People who read, write or do close work at a desk need a lamp that puts light on the page and can be re-aimed with one hand. We want a desk lamp with one tilting arm and an aimable shade. It must stay where it is left for years and look tidy, with no wires on show between its foot and the bulb. It sells at a middle price, so cost matters, but not above steadiness or feel.

It is used indoors in dry rooms on 230 V, from a two-pin Europlug socket without earth. Buyers replace the bulb themselves with one from any shop.

We are a lamp maker with our own press, tube, turning, coating and assembly shops. Regular suppliers cover castings, forgings, mouldings, glass, wire goods, plating, springs, fasteners and approved electrical parts.

| Need | Target or limit |
|---|---|
| Volume | 20,000 a year |
| Light | at least 350 lm; bulb changed without tools |
| Height of the light opening, aimed straight down | any height from 120 to 350 mm above the desk |
| Centre of the beam beyond the base's edge, aimed down | at least 60 mm at every height |
| Turn of the shade to either side | at least 120 degrees, with no way to wind up the wiring |
| Holding | at least 1.5 times the pull of the arm's own weight |
| Hand force at the shade to change height | at most 7 N, base staying on the desk |
| Base footprint | within a 200 mm circle |
| Mass with cord | at most 2.0 kg |
| Stability | upright on a 6 degree slope in every pose |
| Misuse, base held down | 20 N at the shade's far edge against either end of the height travel, no damage |
| Life | ten height changes a day for ten years |
| Safety | IEC 60598, double insulated, IP20 |

## Design

**What the hand does to the lamp**

Three demands pull against each other. The arm must hold its own weight with reserve, a light hand must still move it, and the base must stay down meanwhile. I settle these first.

**Reach and height**

A single arm on a post gives the height range if the head can bend back to vertical. I put the pivot 335 mm above the desk and the head's bending joint 240 mm out along the arm. With 40 degrees of tilt each side of level, that joint moves 154 mm up and down. The shade's rim hangs 93 mm below it when aimed down, so the opening runs from 88 to 396 mm. The head needs 40 degrees of bend for this; I ask for 45 each way.

The post could stand in the middle of the base. With the arm level, the beam's centre is 275 mm from the post, and a hand resting on the shade would tip a centred lamp at about 7.6 N. I set the post 30 mm off centre, away from the shade, so more of the base lies under the arm. It then takes about 18.2 N x 90 mm / 156 mm = 10.5 N. Much further out, a hand on the end of the tail would tip it sooner than that. The price is reach past the base: 155 mm with the arm level and 98 mm at the ends of the tilt, still enough.

**Holding the arm**

Head and swivel come to about 0.18 kg centred at 260 mm, which with the arm is roughly 0.5 N m. A full counterweight centred 109 mm behind the pivot would need 0.5 / (9.81 x 0.109) = 0.47 kg, nearly a quarter of the mass allowance and high up. A spring-balanced linkage adds rods and joints that so small a moment doesn't justify. I choose friction, with a solid steel tail of 285 g that takes off 0.3 N m and gives the user something to press. That leaves about 0.2 N m with the arm level, and an estimated 0.22 in the worst pose. A short tail of 115 g would take off only 0.07 N m. The hub would then have to slip at 0.9 N m, and a push square to the arm would lift the base above 4 degrees of rise. The price is length: the tail ends 140 mm behind the base.

I set the hub to slip at 0.48 N m. Lowering the level arm then takes (0.48 - 0.2) / 0.275 = 1.0 N at the shade, and raising it 2.5 N. At the ends of travel the lift is about 3 N.

The friction comes from a nylon ring, 34 mm outside and 28.2 inside, between two bare zinc faces. At a friction coefficient of 0.3, 103 N gives 0.3 x 103 x 0.0156 = 0.48 N m. A plain screw and washer would lose that load with the first wear. Twelve disc springs of 0.25 mm, nested in pairs with the six pairs in series, are pressed down 1 mm of their 1.8, so 0.2 mm of wear costs about a ninth of the torque. Eight single ones of 0.4 mm would lose a quarter at so light a load. The screw turns with its nut and the moving half and slides on a greased washer, so use doesn't undo it. The front cap lifts off for resetting.

**How heavy a base**

Lifting the shade tries to turn the lamp about the base's rear edge. About 18.2 N of lamp acts 87 mm from that edge against a 333 mm lever, so the base rises at 4.8 N, above the 2.5 N that moves the level arm. A push square to the risen arm is harder on it, since it also drives the lamp backwards. At 40 degrees of rise such a push on the shade's axis moves the arm at 2.4 N and would lift the base at 2.9 N; at the middle of the rim it is 3.1 N against 3.3 N. On the rim's near edge it is 3.6 N against 3.5 N, so there the base just lifts. With the opening at 350 mm, the highest asked for, that edge takes 3.4 N against 3.9 N. A 7.5 mm plate would give more margin, but weighs 0.4 kg more and takes the lamp to 2.36 kg. I take 180 mm by 5.5 mm of steel, 1.09 kg. It is blanked from 6 mm plate and turned, which clears the sheared edge.

**Getting mains past three joints**

The approved flat cord is 5.4 x 3.4 mm. Taken to the bulb, it would have to flex in a swivel with a 6 mm bore. I end it in the post's foot, in a splice with a soft sleeve, and run two double-insulated leads of 1.9 mm from there. The cord enters through a grip in the collar and never flexes inside the lamp.

In the hub the leads must cross from one half to the other. A solid stop pin beside a separate wire opening would let the two halves shear the wires. So the stop is a hollow lug on the moving half, running in a curved slot of the fixed half, and the leads go through it. Its bore narrows to 5.0 mm, against 3.8 for the two leads side by side, and both mouths are rounded.

**Post, arm and hub**

Post and arm are 12 mm tubes with 1.5 mm walls. The 9 mm bore is also the core size of the M10 x 1 lamp thread, so the arm's end is tapped without boring. The post is steel, for stiffness; the arm is aluminium, since steel would add 50 g and about 0.05 N m. Both are sawn, threaded M12 x 1 and powder coated with the fits masked.

The arm sits beside the post, 19 mm between axes, with half of the hub on each. The hub halves are zinc die castings, 35 mm across: at this volume the dies pay, and the tube sockets are drilled and tapped afterwards. The castings need draft and uncoated friction faces.

For misuse, 20 N at the shade's far edge, 310 mm out, is 6.2 N m. That puts 6.2 / 0.0095 = 650 N on the lug, about 22 MPa of shear over its root, where die-cast zinc bears some 200. The tubes' threaded ends see about 100 MPa, and the post's foot, bent with up to 10 N m at the upper stop, about 86; S235 yields at 235 MPa and 6061-T6 at about 240, so both metals bear that.

The post stands in a turned steel collar, bonded and set-screwed. One countersunk M6 screw holds the collar from below, its head sunk in the plate.

**The head**

A built-in LED module can't be replaced by the buyer, and a screw-cap bulb throws light all round and wants a reflector. A GU10 LED of 5 W and 400 lm carries its own optics. Its face sits 0.5 mm inside the rim, where fingers reach it.

The shade follows the bulb: a 40 mm neck for the stud and the holder's mount, a 70 mm skirt round the 50 mm bulb, 124 mm long. Spinning would suit a few hundred; at 20,000 I deep-draw it in stages from 1 mm aluminium, with generous radii, and pierce the side hole last.

Lamp makers buy swivels, so I do too: M10 x 1 at both ends, 45 degrees of bend each way, 280 degrees of turn between stops. I order 0.25 N m of friction, because a 3 N lift at the shade's far edge, 69.5 mm beyond the ball, puts 0.21 N m on the bend. The swivel's stud passes through a zinc boss and the neck into a zinc bracket inside, which is both its nut and the holder's mount. A chromed brass cone nut clamps the stack at any angle of the stud, so the head can be set to bend in the arm's plane.

**Putting it together**

Collar, pad and open cord grip go on the base. Arm, tail and nipple are locked into the moving half and the post into the fixed half. The hub is closed and its torque set before any wire is in it. The head is built over its leads and screwed to the arm, and the leads are fed through the open hub and down the post. Cord and leads are crimped, the splice is pushed into the post, and the post is bonded into the collar. Caps and bulb come last, then the insulation test.

**Check against the brief**

- Volume: the processes suit 20,000 a year. Cost: not costed; castings, bought parts and our own shop time must be priced before release.
- Light: met, 400 lm rated; the bulb twists out by hand.
- Height of the opening: met, 88 to 396 mm, aimed down throughout.
- Beam beyond the base: met, 98 mm at the worst height.
- Turn: met, 140 degrees each way between stops.
- Holding: met as set, 0.48 / 0.22 = 2.2 times; about 1.9 after 0.2 mm of wear. The friction coefficient is to be tested.
- Hand force: met, about 3 N, and 3.6 N at most on the rim's near edge. Base staying down: met up to the 350 mm asked for, for a straight lift and for a push square to the arm. The closest case there is a square push on the rim's near edge, 3.4 N against the 3.9 N that lifts the base. With the arm fully risen, above that height, such a push just lifts it, at 3.5 N. That stays open: ending the stop slot at some 30 degrees of rise would cure it and still give about 360 mm.
- Footprint: met, 180 mm.
- Mass: not shown yet. The sum is about 1.96 kg: 1.90 kg of parts and some 0.06 kg of cord. That is only 0.04 kg under the limit, and 0.1 mm more base plate takes half of it. Cord, coating and bought parts are to be weighed before the plate's tolerance is fixed.
- Slope: met. The centre of mass is at most about 12 mm off centre and 132 mm up, so 6 degrees shifts it some 14 mm, with over 75 to the edge.
- Misuse: to be tested, at 25 N for some margin. Tubes and lug calculate well; the bought swivel and the clamped shade wall need proof.
- Life: to be tested on the ring, the leads and the swivel, over 10 x 365 x 10 = 36,500 height changes.
- No wires on show: by design, as the leads run inside post, hub, arm and swivel. The swivel's slot is to be looked at on a sample at full bend.
- Safety: IP20 and double insulation by design, to be tested. The holder's keyholes lie midway between its screws, to keep live pins away from bare metal.

One limit remains outside the targets: the head bends only 45 degrees off the arm, so it can't fold flat against it.

design.py (build123d, millimetres) builds the pieces and their assembly, and ends with product, the parts list, where each made piece names the folder of its shop programs. Its other words: bodies: what moves as one, the first standing still; joins: how the copies of a body hold; joints: a tree, each at 0 in the pose drawn; holds_by: the pair that keeps a setting, or hand, or load; stops: copies that meet at the end of a range; cables: drawn only; order: each copy with the way it comes from, and how far; show: about six seconds of the product at work; yearly: how many are made in a year; spec: the ratings, loads, sizes and flows of such a product; turn: leaves its place by turning.

FILE: design.py
"""Desk lamp: post on a round base, one arm on a friction hub, stepped shade on a ball swivel."""
from math import cos, degrees, radians, sin, tan

from build123d import *


UP = (Align.CENTER, Align.CENTER, Align.MIN)
DOWN = (Align.CENTER, Align.CENTER, Align.MAX)
EDGE = 0.4                          # broken edges
DEBURR = 0.4                        # where the leads enter a tube
LAMP_M, FINE, LEAD = 10, 1, 0.6     # lamp thread M10 x 1, and the chamfer of the fine threads
PLAY = 0.2

ARM_RISE, HEAD_RISE = 11.3, 4

# Base and collar. The base's 1.1 kg keep it down while the arm is lifted.
BASE_D, BASE_T, POST_X = 180, 5.5, 30
BASE_ROUND, BEVEL_W, BEVEL_H = 1.2, 1, 2.5
PAD_D, PAD_T = 177, 0.5             # felt under the base
BASE_HOLE, BASE_SINK = 6.6, 13.6    # seat for an ISO 10642 M6 head
COLLAR_D, COLLAR_H = 16, 35
SEAT_D, SEAT_DEPTH = 12.2, 16       # takes the post's bare foot and retaining compound
POCKET_D = 10.5                     # where the cord turns up into the post
FOOT_M, FOOT_DEPTH = 6, 7           # thread for the base screw
SET_M, SET_Z, SET_ANGLE = 4, 27, -35        # set once; the wall gives it half a diameter of thread
GRIP_Z, GRIP_ANGLE = 12.5, 88.6             # M10 x 1 for the cord grip

# Post, arm and tail
TUBE_D, HUB_Z, ARM_REACH = 12, 335, 204
TUBE_BORE, ARM_TAP = 9, 17          # the bore is the core size of M10 x 1
TUBE_THREAD = 11                    # length of M12 x 1 in the hub
TAIL_D, TAIL_FROM, TAIL_TO, TAIL_STEP, TAIL_ROUND = 16, 35, 200, 1.2, 1
NIPPLE_L, NIPPLE_BORE, NIPPLE_OUT = 20, 7, 6.5      # M10 x 1 lamp nipple

# Hub. The pivot screw is set until the arm slips at 0.48 N m, twice its weight's torque.
# That takes about 103 N, with the disc springs 1 mm down; 0.2 mm of wear costs a ninth of it.
HUB_D = 35
HUB_W, WEB, HUB_BORE = 19, 2.5, 30.6        # each half is a cup
DRAFT_OUT, DRAFT_IN, CAST_ROUND, LUG_ROUND = 0.8, 2, 0.4, 0.3
SOCKET_R, SOCKET_Z, SOCKET_W, SOCKET_ROUND = 6.5, 9, 15.5, 6.5      # bosses for the tubes
FIXED_SOCKETS, MOVING_SOCKETS = (270,), (0, 180)
CAP_T, CAP_SEAT, CAP_DEPTH = 1.5, 31.5, 2.2
CAP_TIGHT, CAP_SEAM = 0.02, 0.5             # the spigot is knurled; a blade in the seam lifts the cap
PIVOT_HOLE, WASHER_D, WASHER_T = 5.1, 12, 1 # M5 pivot
DISC_D, DISC_BORE, DISC_T = 10, 5.2, 0.25   # disc springs DIN 2093 C 10
DISCS, DISC_FREE, DISC_H = 12, 0.55, 0.38   # nested pairs in series; the height of each disc, free and fitted
RING_D, RING_BORE, RING_T = 34, 28.2, 1     # friction ring
GATE_FLAT = 0.6                             # sunk in its rim for the gate's vestige; it lies underneath
REGISTER_D, REGISTER_H = 27.8, 0.5          # centres the ring
LUG_R, LUG_D, LUG_H, LUG_PLAY = 9.5, 8, 3, 0.3          # stop lug; like the register, it leaves 0.5 for wear
LUG_BORE, LUG_MOUTH = 5.4, 0.8              # the leads' way through it, rounded at both ends
TILT = 40                                   # each side of level
RIB_GAP, RIB_L, RIB_T, RIB_H = 8.2, 7, 1.7, 3           # hold the ISO 7040 M5 nut

# Stock lamp swivel, M10 x 1 at both ends. Its spring, rolled retaining lip and turn stop aren't drawn
STEM_D, STEM_L, LOCK_M, LOCK_L, LOCK_Z = 13, 9, 2, 3, 4.5
BARREL_D, BARREL_L, NOSE_CHAMFER, STUD_NECK = 15, 32, 1, 8
STEM_TAP, STUD_L, WIREWAY = 8, 23, 6
BALL_D, BALL_IN, BALL_BACK, BALL_BELL = 12, 5, 3, 2
SPIGOT_L, SWIVEL_PLAY = 9, 0.1
TURN, BEND = 140, 45                        # each way: the head can point straight down at every height
CONE_TIP, CONE_T, CONE_ANGLE, CONE_AT = 10.8, 3, 28, 7.5
CONE_AF = 12                                # hexagon for a spanner

# Shade
NECK_D, SKIRT_D, SHADE_L = 40, 70, 124
SHOULDER_FROM, SHOULDER_TO = 59, 66
TOP_ROUND, NECK_ROUND, SKIRT_ROUND = 3, 11, 5
BOSS_D, BOSS_T, STUD_DOWN = 17, 4, 31
SHADE_T, STUD_HOLE = 1, 10.2

# Holder bracket: a fork for the holder, a leg, and a saddle that is the stud's nut
FORK_W, FORK_T, FORK_ROOT = 7, 3, 16
LEG_X, LEG_T, LEG_W, LEG_TOP, LEG_ROUND = 14, 3, 17, 8.5, 7
SADDLE_D = 15
FIX_M, FIX_PITCH, FIX_D, FIX_H = 3, 18, 6.5, 6.5        # bosses for the holder's two screws

# Holder and bulb
HOLDER_D, HOLDER_H, HOLDER_SEAT, TERMINAL_Y = 28, 20, 10, 1.5
PIN_PITCH, PIN_D, PIN_HEAD, PIN_L, PIN_TWIST = 10, 3, 5, 6, 60      # GU10 cap to IEC 60061
PIN_AT = 180 - PIN_TWIST / 2                # the keyholes lie midway between the screws, walled off from them
BULB_D, BULB_L, BULB_CAP = 50, 48, 22
BULB_IN = 0.5                               # its face is at the shade's rim, where fingers reach it

# Wiring, class II: double insulation from plug to holder. The cord ends in the post; only the two leads pass the joints.
CORD_D = 5.4                                # flat cord H03VVH2-F 2 x 0.75, 5.4 x 3.4, drawn round
WIRE_D = 1.9                                # the holder's leads: 0.5 mm2 in two layers of FEP, 300 V
SPLICE_D, SPLICE_L, SPLICE_UP = 9.2, 30, 15 # its soft sleeve is a push fit in the post's foot
GRIP_D, GRIP_L, GRIP_THREAD = 13, 15, 4
SWITCH_AT, SWITCH_SIZE = 125, (76, 28, 16)  # lies on its side
ROCKER_SIZE, ROCKER_Z, ROCK = (16, 8, 5), 14.5, 8
PLUG_AT, PLUG_SIZE = 240, (32, 13.7, 35.3)  # Europlug to EN 50075

# Sizes that follow
BASE_TOP = PAD_T + BASE_T
POST_FOOT = BASE_TOP + COLLAR_H - SEAT_DEPTH
POST_L = HUB_Z - SOCKET_R - POST_FOOT
ARM_L = ARM_REACH - SOCKET_R
SLOT_ARC = TILT - degrees(LUG_PLAY / LUG_R)
STACK_FROM = WEB + WASHER_T
PAIR_H = DISC_H + DISC_T
STACK_TO = STACK_FROM + DISCS // 2 * PAIR_H
BARREL_AT = STEM_L + PLAY
BALL_Z = BARREL_L - BALL_IN
SHADE_AT = CONE_AT + CONE_T + BOSS_T + NECK_D / 2
NECK_IN = NECK_D / 2 - SHADE_T
STUD_UP = SHADE_L - BULB_IN - BULB_L - HOLDER_H - STUD_DOWN


def radial(z, angle, r=0):
    """A plane at height z that faces outward at the given angle."""
    return Plane(Rot(0, 0, angle) * Pos(r, 0, z) * Rot(0, 90, 0))


def rim(part, end):
    """The outer edge of the lowest (0) or highest (-1) face."""
    return part.faces().filter_by(Plane.XY).sort_by(Axis.Z)[end].outer_wire().edges()


def mouth(part, end):
    """The edge of the bore in that face."""
    return part.faces().filter_by(Plane.XY).sort_by(Axis.Z)[end].inner_wires()[0].edges()


def make_base():
    with BuildPart() as p:
        with BuildSketch(Plane.XZ) as s:
            Polygon((0, 0), (BASE_D / 2 - BEVEL_W, 0), (BASE_D / 2, BEVEL_H), (BASE_D / 2, BASE_T), (0, BASE_T), align=None)
            fillet(s.vertices().sort_by_distance((BASE_D / 2, BASE_T))[0], BASE_ROUND)
        revolve(axis=Axis.Z)
        with Locations(Pos(POST_X, 0) * Rot(180, 0, 0)):
            CounterSinkHole(BASE_HOLE / 2, BASE_SINK / 2, counter_sink_angle=90)
    return p.part


def make_pad():
    with BuildPart() as p:
        Cylinder(PAD_D / 2, PAD_T, align=UP)
    return p.part


def make_collar():
    with BuildPart() as p:
        Cylinder(COLLAR_D / 2, COLLAR_H, align=UP)
        chamfer(rim(p, -1), EDGE)
        with Locations((0, 0, COLLAR_H)):
            CounterBoreHole(POCKET_D / 2, SEAT_D / 2, SEAT_DEPTH, COLLAR_H - FOOT_DEPTH)
        Hole(FOOT_M / 2)
        for m, z, angle in ((SET_M, SET_Z, SET_ANGLE), (LAMP_M, GRIP_Z, GRIP_ANGLE)):
            with Locations(radial(z, angle)):
                Cylinder(m / 2, COLLAR_D, align=UP, mode=Mode.SUBTRACT)
    return p.part


def make_post():
    with BuildPart() as p:
        Cylinder(TUBE_D / 2, POST_L, align=UP)
        chamfer(rim(p, -1), LEAD)
        Hole(TUBE_BORE / 2)
        chamfer(mouth(p, 0) + mouth(p, -1), DEBURR)
    return p.part


def make_arm():
    with BuildPart() as p:
        Cylinder(TUBE_D / 2, ARM_L, align=UP)
        chamfer(rim(p, 0), LEAD)
        with Locations((0, 0, ARM_L)):
            CounterBoreHole(TUBE_BORE / 2, LAMP_M / 2, ARM_TAP)
        chamfer(mouth(p, 0), DEBURR)
    return p.part


def make_tail():
    """A solid counterweight; z counts from the pivot."""
    with BuildPart() as p:
        with BuildSketch(Plane.XZ):
            Polygon((0, SOCKET_R), (TUBE_D / 2, SOCKET_R), (TUBE_D / 2, TAIL_FROM), (TAIL_D / 2, TAIL_FROM + TAIL_STEP),
                    (TAIL_D / 2, TAIL_TO), (0, TAIL_TO), align=None)
        revolve(axis=Axis.Z)
        chamfer(rim(p, 0), LEAD)
        fillet(rim(p, -1), TAIL_ROUND)
    return p.part


def hub_cup(sockets, machined):
    """What both hub halves share: friction face at z = 0, a tube boss at each angle, the cap's seat."""
    with BuildPart() as boss:
        with BuildSketch(Plane.XY.offset(WEB)):
            with Locations((SOCKET_R, 0)):
                Rectangle(HUB_D / 2, SOCKET_W, align=(Align.MIN, Align.CENTER))
        extrude(amount=HUB_W - CAP_DEPTH - PLAY - WEB, taper=DRAFT_IN)
        fillet(rim(boss, -1).filter_by(Axis.X), SOCKET_ROUND)
    with BuildPart() as hollow:
        with BuildSketch(Plane.XY.offset(HUB_W)):
            Circle(HUB_BORE / 2)
        extrude(amount=WEB - HUB_W, taper=DRAFT_IN)
        for angle in sockets:
            add(boss.part, rotation=(0, 0, angle), mode=Mode.SUBTRACT)
        fillet(hollow.edges() - rim(hollow, -1), CAST_ROUND)
    with BuildPart() as p:
        with BuildSketch(Plane.XY.offset(HUB_W)):
            Circle(HUB_D / 2)
        extrude(amount=-HUB_W, taper=DRAFT_OUT)
        add(hollow.part, mode=Mode.SUBTRACT)
        if machined:
            with Locations((0, 0, HUB_W)):
                Hole(CAP_SEAT / 2, CAP_DEPTH)
            for angle in sockets:
                with Locations(radial(SOCKET_Z, angle, SOCKET_R - 1)):
                    Cylinder(TUBE_D / 2, HUB_D, align=UP, mode=Mode.SUBTRACT)     # M12 x 1
    return p.part


def make_fixed_hub(machined=True):
    with BuildPart() as p:
        add(hub_cup(FIXED_SOCKETS, machined))
        with BuildSketch():         # the slot's ends stop the lug
            with BuildLine(mode=Mode.PRIVATE):
                track = CenterArc((0, 0), LUG_R, 90 - SLOT_ARC, 2 * SLOT_ARC)
            SlotArc(track, LUG_D + 2 * LUG_PLAY)
        extrude(amount=WEB, mode=Mode.SUBTRACT)
        if machined:
            Hole(PIVOT_HOLE / 2)
    return p.part


def make_moving_hub(machined=True):
    with BuildPart() as p:
        add(hub_cup(MOVING_SOCKETS, machined))
        Cylinder(REGISTER_D / 2, REGISTER_H, align=DOWN)
        with BuildSketch(Plane.XY.offset(-REGISTER_H)):
            with Locations((0, LUG_R)):
                Circle(LUG_D / 2)
        extrude(amount=REGISTER_H - LUG_H, taper=DRAFT_OUT)
        fillet(p.edges(Select.LAST).filter_by(GeomType.CIRCLE).sort_by(Axis.Z)[-1], LUG_ROUND)
        with BuildSketch(Plane.XY.offset(WEB)):
            with Locations((0, LUG_R)):
                Circle(LUG_BORE / 2)
        extrude(amount=-WEB - LUG_H, taper=DRAFT_IN, mode=Mode.SUBTRACT)
        fillet(p.edges(Select.LAST).filter_by(GeomType.CIRCLE), LUG_MOUTH)
        with BuildSketch(Plane.XY.offset(WEB)):
            with GridLocations(0, RIB_GAP + RIB_T, 1, 2):
                Rectangle(RIB_L, RIB_T)
        extrude(amount=RIB_H, taper=DRAFT_IN)
        if machined:
            Hole(PIVOT_HOLE / 2)
    return p.part


def make_friction_ring():
    with BuildPart() as p:
        Cylinder(RING_D / 2, RING_T, align=UP)
        Hole(RING_BORE / 2)
        split(bisect_by=Plane.XZ.offset(GATE_FLAT - RING_D / 2))
    return p.part


def make_cap():
    with BuildPart() as p:
        Cylinder(HUB_D / 2, CAP_T, align=UP)
        chamfer(rim(p, -1), EDGE)
        chamfer(rim(p, 0), CAP_SEAM)
        Cylinder((CAP_SEAT + CAP_TIGHT) / 2, CAP_DEPTH - PLAY, align=DOWN)
        chamfer(rim(p, 0), EDGE)
    return p.part


def make_cone_nut():
    """Clamps the shade at any angle of the stud, so that the head is set to bend in the arm's plane."""
    with BuildPart() as p:
        with BuildSketch():
            RegularPolygon(CONE_AF / 2, 6, major_radius=False)
        extrude(amount=CONE_T)
        Cone(CONE_TIP / 2, CONE_TIP / 2 + CONE_T * tan(radians(CONE_ANGLE)), CONE_T, align=UP, mode=Mode.INTERSECT)
        Hole(LAMP_M / 2)
    return p.part


def make_boss():
    with BuildPart() as p:
        with BuildSketch():
            Circle(BOSS_D / 2)
            Circle(STUD_HOLE / 2, mode=Mode.SUBTRACT)
        extrude(amount=2 * BOSS_T, taper=DRAFT_IN)
        with Locations((0, 0, BOSS_T + NECK_D / 2)):
            Cylinder(NECK_D / 2, NECK_D, rotation=(90, 0, 0), mode=Mode.SUBTRACT)
    return p.part


def shade_form():
    """The shade's outside as a solid, closed end at z = 0."""
    corners = {(NECK_D / 2, 0): TOP_ROUND, (NECK_D / 2, SHOULDER_FROM): NECK_ROUND, (SKIRT_D / 2, SHOULDER_TO): SKIRT_ROUND}
    with BuildPart() as p:
        with BuildSketch(Plane.XZ) as s:
            Polygon((0, 0), *corners, (SKIRT_D / 2, SHADE_L), (0, SHADE_L), align=None)
            for corner, r in corners.items():
                fillet(s.vertices().sort_by_distance(corner)[0], r)
        revolve(axis=Axis.Z)
    return p.part


def make_shade(pierced=True):
    with BuildPart() as p:
        add(shade_form())
        offset(amount=-SHADE_T, openings=p.faces().sort_by(Axis.Z)[-1])
        if pierced:
            with Locations(radial(STUD_DOWN, 0)):
                Cylinder(STUD_HOLE / 2, NECK_D, align=UP, mode=Mode.SUBTRACT)
    return p.part


def make_bracket(machined=True):
    """The holder's back lies at z = 0; the leads come down through the open fork."""
    with BuildPart() as saddle:
        with BuildSketch(radial(STUD_UP, 0, LEG_X)):
            Circle(SADDLE_D / 2)
        extrude(amount=NECK_IN, taper=DRAFT_IN)
        Cylinder(NECK_IN, SHADE_L, mode=Mode.INTERSECT)
    with BuildPart() as p:
        with BuildSketch():
            with BuildLine(mode=Mode.PRIVATE):
                track = CenterArc((0, 0), FIX_PITCH / 2, -90, 180)
            SlotArc(track, FORK_W)
            with Locations((LEG_X, 0)):
                Rectangle(FORK_W, FORK_ROOT, align=(Align.MAX, Align.CENTER))
        extrude(amount=FORK_T, taper=DRAFT_IN)
        with BuildSketch():
            with GridLocations(0, FIX_PITCH, 1, 2):
                Circle(FIX_D / 2)
        extrude(amount=FIX_H, taper=DRAFT_IN)
        with BuildSketch():
            with Locations((LEG_X, 0)):
                Rectangle(LEG_T, LEG_W)
        extrude(amount=STUD_UP + LEG_TOP, taper=DRAFT_OUT)
        fillet(rim(p, -1).filter_by(Axis.X), LEG_ROUND)
        fillet(p.edges().filter_by(Axis.Y).filter_by_position(Axis.Z, FORK_T - PLAY, FORK_T + PLAY), 2 * CAST_ROUND)
        add(saddle.part)
        if machined:
            with GridLocations(0, FIX_PITCH, 1, 2):
                Hole(FIX_M / 2)
            with Locations(radial(STUD_UP, 0)):
                Cylinder(LAMP_M / 2, NECK_D, align=UP, mode=Mode.SUBTRACT)
    return p.part


# Bought parts

def make_ring(d, bore, h):
    with BuildPart() as p:
        Cylinder(d / 2, h, align=UP)
        Hole(bore / 2)
    return p.part


def make_disc_spring():
    """As fitted, centred on z = 0 and standing on its outer edge."""
    low, high = -DISC_H / 2, DISC_H / 2
    with BuildPart() as p:
        with BuildSketch(Plane.XZ):
            Polygon((DISC_D / 2, low), (DISC_D / 2, low + DISC_T), (DISC_BORE / 2, high), (DISC_BORE / 2, high - DISC_T), align=None)
        revolve(axis=Axis.Z)
    return p.part


def make_screw(d, length, key, head=()):
    """Shank toward -z; head: its outline as (r, z) points, from the shank outward; none on a set screw."""
    top = head[-1][1] if head else 0
    with BuildPart() as p:
        with BuildSketch(Plane.XZ):
            Polygon((0, -length), (0.38 * d, -length), (d / 2, 0.12 * d - length), *(head or [(d / 2, 0)]), (0, top), align=None)
        revolve(axis=Axis.Z)
        with BuildSketch(Plane.XY.offset(top)):
            RegularPolygon(key / 2, 6, major_radius=False)
        extrude(amount=-0.6 * key, mode=Mode.SUBTRACT)
    return p.part


def make_pivot_nut():
    with BuildPart() as p:
        with BuildSketch():
            RegularPolygon(4, 6, major_radius=False)
        extrude(amount=4.7)
        with Locations((0, 0, 4.7)):
            Cone(3.75, 3.2, 1.5, align=UP)
        Hole(2.5)
    return p.part


def make_stem():
    with BuildPart() as p:
        Cylinder(STEM_D / 2, STEM_L, align=UP)
        Cylinder(BALL_D / 2, STEM_L + SPIGOT_L, align=UP)
        with Locations(Rot(180, 0, 0)):
            CounterBoreHole(WIREWAY / 2, LAMP_M / 2, STEM_TAP)
        with Locations(radial(LOCK_Z, 270)):
            Cylinder(LOCK_M / 2, STEM_D, align=UP, mode=Mode.SUBTRACT)
    return p.part


def make_barrel():
    bore, slot = BALL_D + SWIVEL_PLAY, STUD_NECK + SWIVEL_PLAY
    reach = BARREL_D * tan(radians(BEND))
    with BuildPart() as p:
        Cylinder(BARREL_D / 2, BARREL_L, align=UP)
        chamfer(rim(p, 0), EDGE)
        chamfer(rim(p, -1), NOSE_CHAMFER)
        Cylinder(bore / 2, BALL_Z, align=UP, mode=Mode.SUBTRACT)
        with Locations((0, 0, BALL_Z)):
            Sphere(bore / 2, mode=Mode.SUBTRACT)
            with Locations(Rot(-BEND, 0, 0), Rot(BEND, 0, 0)):      # the stud swings between the slot's round ends
                Cylinder(slot / 2, BARREL_L, align=UP, mode=Mode.SUBTRACT)
        with BuildSketch(Plane.YZ):
            Polygon((0, BALL_Z), (reach, BALL_Z + BARREL_D), (-reach, BALL_Z + BARREL_D), align=None)
        extrude(amount=slot / 2, both=True, mode=Mode.SUBTRACT)
    return p.part


def make_ball_stud():
    """The bore opens in a bell toward the barrel, so the leads meet no edge when the head is bent."""
    with BuildPart() as p:
        Sphere(BALL_D / 2)
        split(bisect_by=Plane.XY.offset(-BALL_BACK))
        Cylinder(STUD_NECK / 2, CONE_AT, align=UP)
        with Locations((0, 0, CONE_AT)):
            Cylinder(LAMP_M / 2, STUD_L - CONE_AT, align=UP)
        chamfer(rim(p, -1), LEAD)
        Hole(WIREWAY / 2)
        fillet(mouth(p, 0), BALL_BELL)
        fillet(mouth(p, -1), LUG_MOUTH)
    return p.part


def make_holder():
    """Back at z = 0, two keyhole slots in the face."""
    face = Plane.XY.offset(-HOLDER_H)
    with BuildPart() as p:
        Cylinder(HOLDER_D / 2, HOLDER_H, align=DOWN)
        for width, start in ((PIN_D + PLAY, 0), (PIN_HEAD + PLAY, PIN_L / 2)):
            with BuildSketch(face.offset(start)):
                for side in (0, 180):
                    with BuildLine(mode=Mode.PRIVATE):
                        track = CenterArc((0, 0), PIN_PITCH / 2, side + PIN_AT, PIN_TWIST)
                    SlotArc(track, width)
            extrude(amount=PIN_L + PLAY - start, mode=Mode.SUBTRACT)
        with BuildSketch(face):
            with PolarLocations(PIN_PITCH / 2, 2, PIN_AT + PIN_TWIST):
                Circle(PIN_HEAD / 2 + PLAY)
        extrude(amount=PIN_L, mode=Mode.SUBTRACT)
        with Locations(face.location * Rot(180, 0, 0)), GridLocations(0, FIX_PITCH, 1, 2):
            CounterBoreHole(1.7, 3, HOLDER_H - HOLDER_SEAT)
        with GridLocations(0, 2 * TERMINAL_Y, 1, 2):
            Hole(1, 5)
    return p.part


def make_bulb():
    with BuildPart() as p:
        with BuildSketch(Plane.XZ):
            Polygon((0, 0), (0, -BULB_L), (BULB_D / 2, -BULB_L), (BULB_D / 2, -40), (21, -27),
                    (BULB_CAP / 2, -14), (BULB_CAP / 2, -3), (8, 0), align=None)
        revolve(axis=Axis.Z)
        with PolarLocations(PIN_PITCH / 2, 2, PIN_AT):
            Cylinder(PIN_D / 2, PIN_L, align=UP)
            with Locations((0, 0, PIN_L)):
                Cylinder(PIN_HEAD / 2, PIN_L / 2, align=DOWN)
    return p.part


def make_splice():
    with BuildPart() as p:
        Cylinder(SPLICE_D / 2, SPLICE_L, align=UP)
        fillet(p.edges().filter_by(GeomType.CIRCLE), 1)
        Cylinder(CORD_D / 2, SPLICE_L / 3, align=UP, mode=Mode.SUBTRACT)
        with Locations((0, 0, SPLICE_L)), GridLocations(WIRE_D + PLAY, 0, 2, 1):
            Hole(WIRE_D / 2, SPLICE_L / 3)
    return p.part

def make_cord_grip():
    with BuildPart() as p:
        Cylinder(GRIP_D / 2, GRIP_L, align=UP)
        fillet(rim(p, -1), 2.5)
        with BuildSketch(Plane.XY, Plane.XY.offset(5)):
            RegularPolygon(GRIP_D / 2 + 0.1, 6, major_radius=False)
        extrude(amount=3)
        Cylinder(LAMP_M / 2, GRIP_THREAD, align=DOWN)
        Hole(CORD_D / 2)
        fillet(mouth(p, 0), 1.5)
    return p.part


def make_switch():
    length, width, height = SWITCH_SIZE
    with BuildPart() as p:
        Box(length, width, height, align=(Align.MIN, Align.CENTER, Align.MIN))
        fillet(p.edges(), 4)
        with Locations((length / 2, 0, ROCKER_Z)):
            x, y, z = ROCKER_SIZE
            Box(x + 1, y + PLAY, x * sin(radians(ROCK)) + z * cos(radians(ROCK)), mode=Mode.SUBTRACT)
            Cylinder(1.05, y + 4 + PLAY, rotation=(90, 0, 0), mode=Mode.SUBTRACT)
    return p.part

def make_rocker():
    with BuildPart() as p:
        Box(*ROCKER_SIZE)
        Cylinder(1, ROCKER_SIZE[1] + 4, rotation=(90, 0, 0))
    return p.part


def make_plug():
    length, width, height = PLUG_SIZE
    with BuildPart() as p:
        Box(length, width, height, align=(Align.MIN, Align.CENTER, Align.MIN))
        fillet(p.edges().filter_by(Axis.X), 6)
        with Locations(radial(height / 2, 0, length)):
            with GridLocations(18.6, 0, 2, 1):
                Cylinder(2, 19, align=UP)
    return p.part


# Frames. Along the arm and the stud, z points to the shade, y up and x to the front.
COLLAR = Pos(POST_X, 0, BASE_TOP)
FIXED = Pos(POST_X, SOCKET_Z, HUB_Z) * Rot(90, 0, 0)
ARM = Pos(POST_X, 2 * SOCKET_Z + RING_T, HUB_Z) * Rot(0, ARM_RISE, 0) * Plane((0, 0, 0), (0, -1, 0), (-1, 0, 0)).location
MOVING = ARM * Plane((SOCKET_Z, 0, 0), (0, 0, 1), (-1, 0, 0)).location
STEM = ARM * Pos(0, 0, ARM_REACH)
BARREL = STEM * Pos(0, 0, BARREL_AT)
HEAD = BARREL * Pos(0, 0, BALL_Z) * Rot(-HEAD_RISE, 0, 0)
SHADE = HEAD * Plane((0, STUD_DOWN, SHADE_AT), (0, 0, -1), (0, -1, 0)).location
BRACKET = HEAD * Plane((0, -STUD_UP, SHADE_AT), (0, 0, -1), (0, 1, 0)).location
SPLICE = Pos(POST_X, 0, POST_FOOT + SPLICE_UP)
GRIP = COLLAR * radial(GRIP_Z, GRIP_ANGLE, COLLAR_D / 2).location
FLOOR = Pos(POST_X, 0, 0) * Rot(0, 0, GRIP_ANGLE)
SWITCH = FLOOR * Pos(SWITCH_AT, SWITCH_SIZE[2] / 2, SWITCH_SIZE[1] / 2) * Rot(90, 0, 0)
ROCKER = SWITCH * Pos(SWITCH_SIZE[0] / 2, 0, ROCKER_Z) * Rot(0, -ROCK, 0)


def at(frame, x=0, y=0, z=0):
    return list((frame * Pos(x, y, z)).position)


def way(frame, x=0, y=0, z=0):
    return list((frame * Pos(x, y, z)).position - frame.position)


def route(body, frame, *points):
    """Cable points of one body, each a place and a direction in the frame."""
    return [[body, at(frame, *place), way(frame, *Vector(heading).normalized())] for place, heading in points]


def lead(side):
    """One lead from splice to holder: round the pivot screw's head, through the lug, along the arm. side is -1 or 1."""
    return (route("frame", SPLICE, ((side, 0, SPLICE_L * 2 / 3), Z))
            + route("frame", FIXED, ((side, -HUB_D, SOCKET_Z), Y), ((1.5 * side, -SOCKET_R - 1, 11), (side, 4, 1)), ((4.5 * side, 2, 12), (0, 4, -1)))
            + route("arm", MOVING, ((-side, LUG_R, -LUG_H), Z), ((-side, LUG_R, WEB + 1), Z), ((2 - side, 4.5 - side / 2, 11), (3, -4, 1.5)),
                    ((SOCKET_R + 4, -side, 11), (1, 0, -0.2)), ((HUB_D, -side, SOCKET_Z), X))
            + route("arm", STEM, ((-side, 0, STEM_L + SPIGOT_L), Z))
            + route("barrel", BARREL, ((-side, 0, BALL_Z - BALL_D / 2), Z))
            + route("head", HEAD, ((-side, 0, BALL_D / 2), Z), ((-side, 0, STUD_L), Z))
            + route("head", BRACKET, ((0, side * TERMINAL_Y, STUD_UP / 2), BACK), ((0, side * TERMINAL_Y, -4), BACK)))


def put(*copies, frame=Location(), side=(0, 0, 1), travel=30):
    return {"put": list(copies), "from": way(frame, *side), "travel": travel}


def thread(male, d, start, end, pitch=FINE):
    return {"male": male, "d": d, "pitch": pitch, "from": list(start), "to": list(end)}


def cross_thread(d, z, angle, inner, outer, pitch=FINE):
    place = radial(z, angle).location
    return thread(False, d, at(place, z=outer), at(place, z=inner), pitch)


if __name__ == "__main__":
    cap = make_cap()
    disc = make_disc_spring()
    washer = make_ring(WASHER_D, 5.3, WASHER_T)
    holder_screw = make_screw(FIX_M, 16, 2, [(1.5, 0), (2.85, 0), (2.85, 0.4), (1.3, 1.65)])
    assembly = Compound(children=[
        Pos(0, 0, PAD_T) * make_base(),  # Base-1
        make_pad(),  # Pad-1
        COLLAR * make_collar(),  # Collar-1
        Pos(POST_X, 0, PAD_T + 0.1) * Rot(180, 0, 0) * make_screw(FOOT_M, 12, 4, [(3, -3.72), (6.72, 0)]),  # Base screw-1
        COLLAR * radial(SET_Z, SET_ANGLE, TUBE_D / 2 + 3).location * make_screw(SET_M, 3, 2),  # Collar screw-1
        Pos(POST_X, 0, POST_FOOT) * make_post(),  # Post-1
        FIXED * make_fixed_hub(),  # Fixed hub-1
        FIXED * Rot(180, 0, 0) * make_friction_ring(),  # Friction ring-1
        MOVING * make_moving_hub(),  # Moving hub-1
        FIXED * Pos(0, 0, WEB) * washer,  # Thrust washer-1
        *[FIXED * Pos(0, 0, STACK_FROM + n // 2 * PAIR_H + n % 2 * DISC_T + DISC_H / 2) * Rot(180 * (n // 2), 0, 0) * disc for n in range(DISCS)],  # Disc spring
        FIXED * Pos(0, 0, STACK_TO) * washer,  # Flat washer-1
        FIXED * Pos(0, 0, STACK_TO + WASHER_T) * make_screw(5, 20, 3, [(2.5, 0), (4.75, 0), (4.75, 0.4), (4.3, 1.1), (2, 2.75)]),  # Pivot screw-1
        MOVING * Pos(0, 0, WEB) * make_pivot_nut(),  # Pivot nut-1
        *[half * Pos(0, 0, HUB_W) * cap for half in (FIXED, MOVING)],  # Hub cap
        ARM * Pos(0, 0, SOCKET_R) * make_arm(),  # Arm-1
        ARM * Rot(0, 180, 0) * make_tail(),  # Tail-1
        STEM * Pos(0, 0, NIPPLE_OUT - NIPPLE_L) * make_ring(LAMP_M, NIPPLE_BORE, NIPPLE_L),  # Nipple-1
        STEM * make_stem(),  # Swivel stem-1
        STEM * radial(LOCK_Z, 270, LAMP_M / 2 + LOCK_L).location * make_screw(LOCK_M, LOCK_L, 0.9),  # Lock screw-1
        BARREL * make_barrel(),  # Swivel barrel-1
        HEAD * make_ball_stud(),  # Ball stud-1
        HEAD * Pos(0, 0, CONE_AT) * make_cone_nut(),  # Cone nut-1
        HEAD * Pos(0, 0, CONE_AT + CONE_T) * make_boss(),  # Shade boss-1
        SHADE * make_shade(),  # Shade-1
        BRACKET * make_bracket(),  # Bracket-1
        BRACKET * make_holder(),  # Lampholder-1
        *[BRACKET * Pos(0, side * FIX_PITCH / 2, -HOLDER_SEAT) * Rot(180, 0, 0) * holder_screw for side in (-1, 1)],  # Holder screw
        BRACKET * Pos(0, 0, -HOLDER_H) * make_bulb(),  # Bulb-1
        SPLICE * make_splice(),  # Splice-1
        GRIP * make_cord_grip(),  # Cord grip-1
        SWITCH * make_switch(),  # Switch-1
        ROCKER * make_rocker(),  # Switch rocker-1
        FLOOR * Pos(PLUG_AT, 0, 0) * make_plug(),  # Plug-1
    ])

X, Y, Z, BACK = (1, 0, 0), (0, 1, 0), (0, 0, 1), (0, 0, -1)
IN = (-1, 0, 0)
BLACK = "matte black paint"
SWITCH_UNIT = "inline cord switch 250 V 2 A with fuse T 1 A, class II"
SWIVEL = {"bought": f"lamp swivel M10x1 female to male, bore {WIREWAY}, bends {2 * BEND} and turns {2 * TURN} degrees, friction hinges of 0.25 N m",
          "material": "brass C360", "finish": "chrome"}
DISC_COPIES = [f"Disc spring-{n + 1}" for n in range(DISCS)]
PIVOT_STACK = ["Thrust washer-1", *DISC_COPIES, "Flat washer-1", "Pivot screw-1"]
WASHER = {"bought": "plain washer NF E 25-514 M, 5.3 x 12 x 1", "material": "steel C45", "finish": "zinc steel"}

product = {
    "name": "Desk lamp with one tilting arm",
    "yearly": 20000,
    "pieces": {
        "Base": {"folder": "base", "material": "mild steel S235", "finish": BLACK},
        "Pad": {"folder": "pad", "material": "felt", "finish": "black felt"},
        "Collar": {"folder": "collar", "material": "free-cutting steel 11SMnPb30", "finish": BLACK},
        "Post": {"folder": "post", "material": "mild steel S235", "finish": BLACK,
                 "threads": [thread(True, TUBE_D, (0, 0, POST_L), (0, 0, POST_L - TUBE_THREAD))]},
        "Fixed hub": {"folder": "fixed_hub", "material": "zinc", "finish": BLACK,
                      "threads": [cross_thread(TUBE_D, SOCKET_Z, a, SOCKET_R, HUB_D / 2) for a in FIXED_SOCKETS]},
        "Moving hub": {"folder": "moving_hub", "material": "zinc", "finish": BLACK,
                       "threads": [cross_thread(TUBE_D, SOCKET_Z, a, SOCKET_R, HUB_D / 2) for a in MOVING_SOCKETS]},
        "Friction ring": {"folder": "friction_ring", "material": "PA6", "finish": "black plastic"},
        "Hub cap": {"folder": "hub_cap", "material": "aluminium 6061-T6", "finish": BLACK},
        "Arm": {"folder": "arm", "material": "aluminium 6061-T6", "finish": BLACK,
                "threads": [thread(True, TUBE_D, (0, 0, 0), (0, 0, TUBE_THREAD))]},
        "Tail": {"folder": "tail", "material": "cold-heading steel C10C", "finish": BLACK,
                 "threads": [thread(True, TUBE_D, (0, 0, SOCKET_R), (0, 0, SOCKET_R + TUBE_THREAD))]},
        "Cone nut": {"folder": "cone_nut", "material": "brass C360", "finish": "chrome",
                     "threads": [thread(False, LAMP_M, (0, 0, 0), (0, 0, CONE_T))]},
        "Shade boss": {"folder": "shade_boss", "material": "zinc", "finish": BLACK},
        "Shade": {"folder": "shade", "material": "aluminium 3003-H14", "finish": BLACK},
        "Bracket": {"folder": "bracket", "material": "zinc", "finish": "zinc",
                    "threads": [cross_thread(LAMP_M, STUD_UP, 0, LEG_X - 1, NECK_IN)]},
        "Base screw": {"bought": "ISO10642 M6x12"},
        "Collar screw": {"bought": "ISO4026 M4x3", "finish": "blackened steel"},
        "Thrust washer": WASHER,        # greased
        "Flat washer": WASHER,
        "Disc spring": {"bought": f"disc spring DIN 2093 C 10, {DISC_D} x {DISC_BORE} x {DISC_T}, free height {DISC_FREE}",
                        "material": "spring steel", "finish": "blackened steel"},
        "Pivot screw": {"bought": "ISO7380 M5x20", "finish": "zinc steel"},
        "Pivot nut": {"bought": "ISO7040 M5"},
        "Nipple": {"bought": "lamp nipple M10x1 x 20", "material": "mild steel S235", "finish": "zinc steel",
                   "threads": [thread(True, LAMP_M, (0, 0, 0), (0, 0, NIPPLE_L))]},
        "Swivel stem": {**SWIVEL, "threads": [thread(False, LAMP_M, (0, 0, 0), (0, 0, STEM_TAP)),
                                              cross_thread(LOCK_M, LOCK_Z, 270, LAMP_M / 2, STEM_D / 2, 0.4)]},
        "Swivel barrel": SWIVEL,
        "Ball stud": {**SWIVEL, "threads": [thread(True, LAMP_M, (0, 0, STUD_L), (0, 0, CONE_AT))]},
        "Lock screw": {"bought": "ISO4026 M2x3", "finish": "blackened steel"},
        "Lampholder": {"bought": "GU10 lampholder 250 V 2 A, T210, class II, with double insulated leads of 750 mm",
                       "material": "PPS-GF40", "finish": "white plastic", "grams": 14},
        "Holder screw": {"bought": "ISO7380 M3x16"},
        "Bulb": {"bought": "GU10 LED bulb 230 V 5 W, 400 lm", "finish": "white plastic", "grams": 40},
        "Splice": {"bought": "two insulated crimp butt connectors 250 V in a silicone sleeve", "material": "silicone", "finish": "black rubber", "grams": 3},
        "Cord grip": {"bought": "cable gland M10x1 with strain relief, for flat cord 2 x 0.75", "material": "PA6", "finish": "black plastic",
                      "threads": [thread(True, LAMP_M, (0, 0, 0), (0, 0, -GRIP_THREAD))]},
        "Switch": {"bought": SWITCH_UNIT, "finish": "black plastic", "grams": 24},
        "Switch rocker": {"bought": SWITCH_UNIT, "finish": "black plastic", "grams": 1},
        "Plug": {"bought": "Europlug mains plug EN 50075, 250 V 2.5 A, class II", "finish": "black plastic", "grams": 18},
    },
    "bodies": {
        "frame": ["Base-1"],
        "arm": ["Moving hub-1", *PIVOT_STACK, "Pivot nut-1", "Hub cap-2", "Arm-1", "Tail-1", "Nipple-1", "Swivel stem-1", "Lock screw-1"],
        "barrel": ["Swivel barrel-1"],
        "head": ["Ball stud-1", "Cone nut-1", "Shade boss-1", "Shade-1", "Bracket-1", "Lampholder-1", "Holder screw-1", "Holder screw-2",
                 "Bulb-1"],         # the holder's contacts grip the bulb's pins and aren't drawn
        "rocker": ["Switch rocker-1"],
    },
    "joins": [
        ["Pad-1", "Base-1", "glue"],
        ["Post-1", "Collar-1", "glue"],             # retaining compound, beside the set screw
        *[[*pair, "glue"] for pair in (             # threads with thread locker
            ("Base screw-1", "Collar-1"), ("Post-1", "Fixed hub-1"), ("Arm-1", "Moving hub-1"), ("Tail-1", "Moving hub-1"),
            ("Nipple-1", "Arm-1"), ("Nipple-1", "Swivel stem-1"), ("Cone nut-1", "Ball stud-1"), ("Bracket-1", "Ball stud-1"))],
        ["Hub cap-1", "Fixed hub-1", "press"],
        ["Hub cap-2", "Moving hub-1", "press"],
        ["Splice-1", "Post-1", "press"],
    ],
    "joints": [
        {"name": "tilt", "type": "hinge", "on": "frame", "moves": "arm", "at": at(FIXED), "axis": list(Y),
         "range": [-TILT - ARM_RISE, TILT - ARM_RISE], "holds_by": ["Friction ring-1", "Moving hub-1"]},
        {"name": "turn", "type": "hinge", "on": "arm", "moves": "barrel", "at": at(BARREL), "axis": way(BARREL, z=1),
         "range": [-TURN, TURN], "holds_by": ["Swivel barrel-1", "Swivel stem-1"]},
        {"name": "bend", "type": "hinge", "on": "barrel", "moves": "head", "at": at(HEAD), "axis": way(HEAD, x=1),
         "range": [HEAD_RISE - BEND, HEAD_RISE + BEND], "holds_by": ["Swivel barrel-1", "Ball stud-1"]},
        {"name": "switch", "type": "hinge", "on": "frame", "moves": "rocker", "at": at(ROCKER), "axis": way(ROCKER, y=1),
         "range": [0, 2 * ROCK], "holds_by": ["Switch-1", "Switch rocker-1"]},       # by the unit's own toggle spring
    ],
    "stops": [
        *[{"joint": "tilt", "at": end - ARM_RISE, "between": ["Moving hub-1", "Fixed hub-1"]} for end in (-TILT, TILT)],
        *[{"joint": "bend", "at": HEAD_RISE + end, "between": ["Ball stud-1", "Swivel barrel-1"]} for end in (-BEND, BEND)],
    ],
    "cables": [     # the cord is 1.8 m long and the leads have slack at each joint; they are drawn short
        {"d": CORD_D, "finish": "black rubber", "through":
            route("frame", FLOOR, ((PLUG_AT, 0, PLUG_SIZE[2] / 2), IN), ((SWITCH_AT + SWITCH_SIZE[0], 0, SWITCH_SIZE[1] / 2), IN))},
        {"d": CORD_D, "finish": "black rubber", "through":
            route("frame", FLOOR, ((SWITCH_AT, 0, SWITCH_SIZE[1] / 2), IN), ((70, 0, BASE_TOP + CORD_D), IN))
            + route("frame", GRIP, ((0, 0, GRIP_L), BACK), ((0, 0, 1 - GRIP_THREAD), BACK))
            + route("frame", COLLAR, ((0, -1.5, GRIP_Z + 6.5), Z))
            + route("frame", SPLICE, ((0, 0, SPLICE_L / 3), Z))},
        {"d": WIRE_D, "finish": "brown plastic", "through": lead(1)},
        {"d": WIRE_D, "finish": "blue plastic", "through": lead(-1)},
    ],
    "order": [
        {"put": ["Base-1"]},
        put("Collar-1"),
        put("Base screw-1", side=BACK),
        put("Pad-1", side=BACK),
        put("Cord grip-1", frame=GRIP),     # closed on the cord once the post is in
        {"group": "top", "steps": [         # the hub is joined and set before any wire is in it
            {"put": ["Moving hub-1"]},
            put("Arm-1", frame=ARM),
            put("Tail-1", frame=ARM, side=BACK),
            put("Nipple-1", frame=ARM),
            put("Friction ring-1", frame=FIXED),
            {"group": "post", "steps": [{"put": ["Fixed hub-1"]}, put("Post-1", side=BACK)]},
            put("@post", frame=FIXED),
            put("Pivot nut-1", frame=MOVING),
            *[put(copy, frame=FIXED) for copy in PIVOT_STACK],
            {"group": "head", "steps": [    # the bracket is held by the holder while the stud is screwed into it, over the leads
                {"put": ["Bracket-1"]},
                put("Lampholder-1", frame=BRACKET, side=BACK),
                put("Holder screw-1", "Holder screw-2", frame=BRACKET, side=BACK),
                put("Shade-1", frame=BRACKET, travel=130),
                put("Shade boss-1", frame=HEAD, side=BACK),
                {"group": "swivel", "steps": [{"put": ["Swivel stem-1", "Swivel barrel-1", "Ball stud-1"]}, put("Cone nut-1", frame=HEAD)]},
                put("@swivel", frame=HEAD, side=BACK)]},
            put("@head", frame=ARM),        # then the leads are fed through the open hub and down the post
            put("Lock screw-1", frame=STEM, side=(0, -1, 0)),
            put("Splice-1", side=BACK, travel=SPLICE_UP + SPLICE_L)]},     # crimped to the cord, which comes up through grip and collar
        put("@top"),
        put("Collar screw-1", frame=COLLAR * radial(SET_Z, SET_ANGLE).location),
        put("Hub cap-1", frame=FIXED),
        put("Hub cap-2", frame=MOVING),
        put("Switch-1", "Switch rocker-1"),
        put("Plug-1"),
        {"put": ["Bulb-1"], "turn": {"at": at(BRACKET), "axis": way(BRACKET, z=1), "angle": PIN_TWIST}, "from": way(BRACKET, z=-1), "travel": 80},
    ],
    "show": [
        {"move": {"switch": 2 * ROCK}, "seconds": 0.3},
        {"light": True, "seconds": 0.5},
        {"move": {"tilt": 25, "bend": 35}, "seconds": 1.3},
        {"move": {"tilt": -35, "bend": -25}, "seconds": 1.6},
        {"move": {"tilt": 0, "bend": 0, "turn": 55}, "seconds": 1.2},
        {"move": {"turn": -40}, "seconds": 1},
        {"move": {"turn": 0}, "seconds": 0.6},
    ],
    "spec": {"volts": 230, "watts": 5, "ip": 20, "size": [525, None, 426], "grams": 1900,
             "loads": [{"joint": "tilt", "newtons": 25}, {"joint": "bend", "newtons": 25}, {"joint": "turn", "newton_metres": 2}]},
}
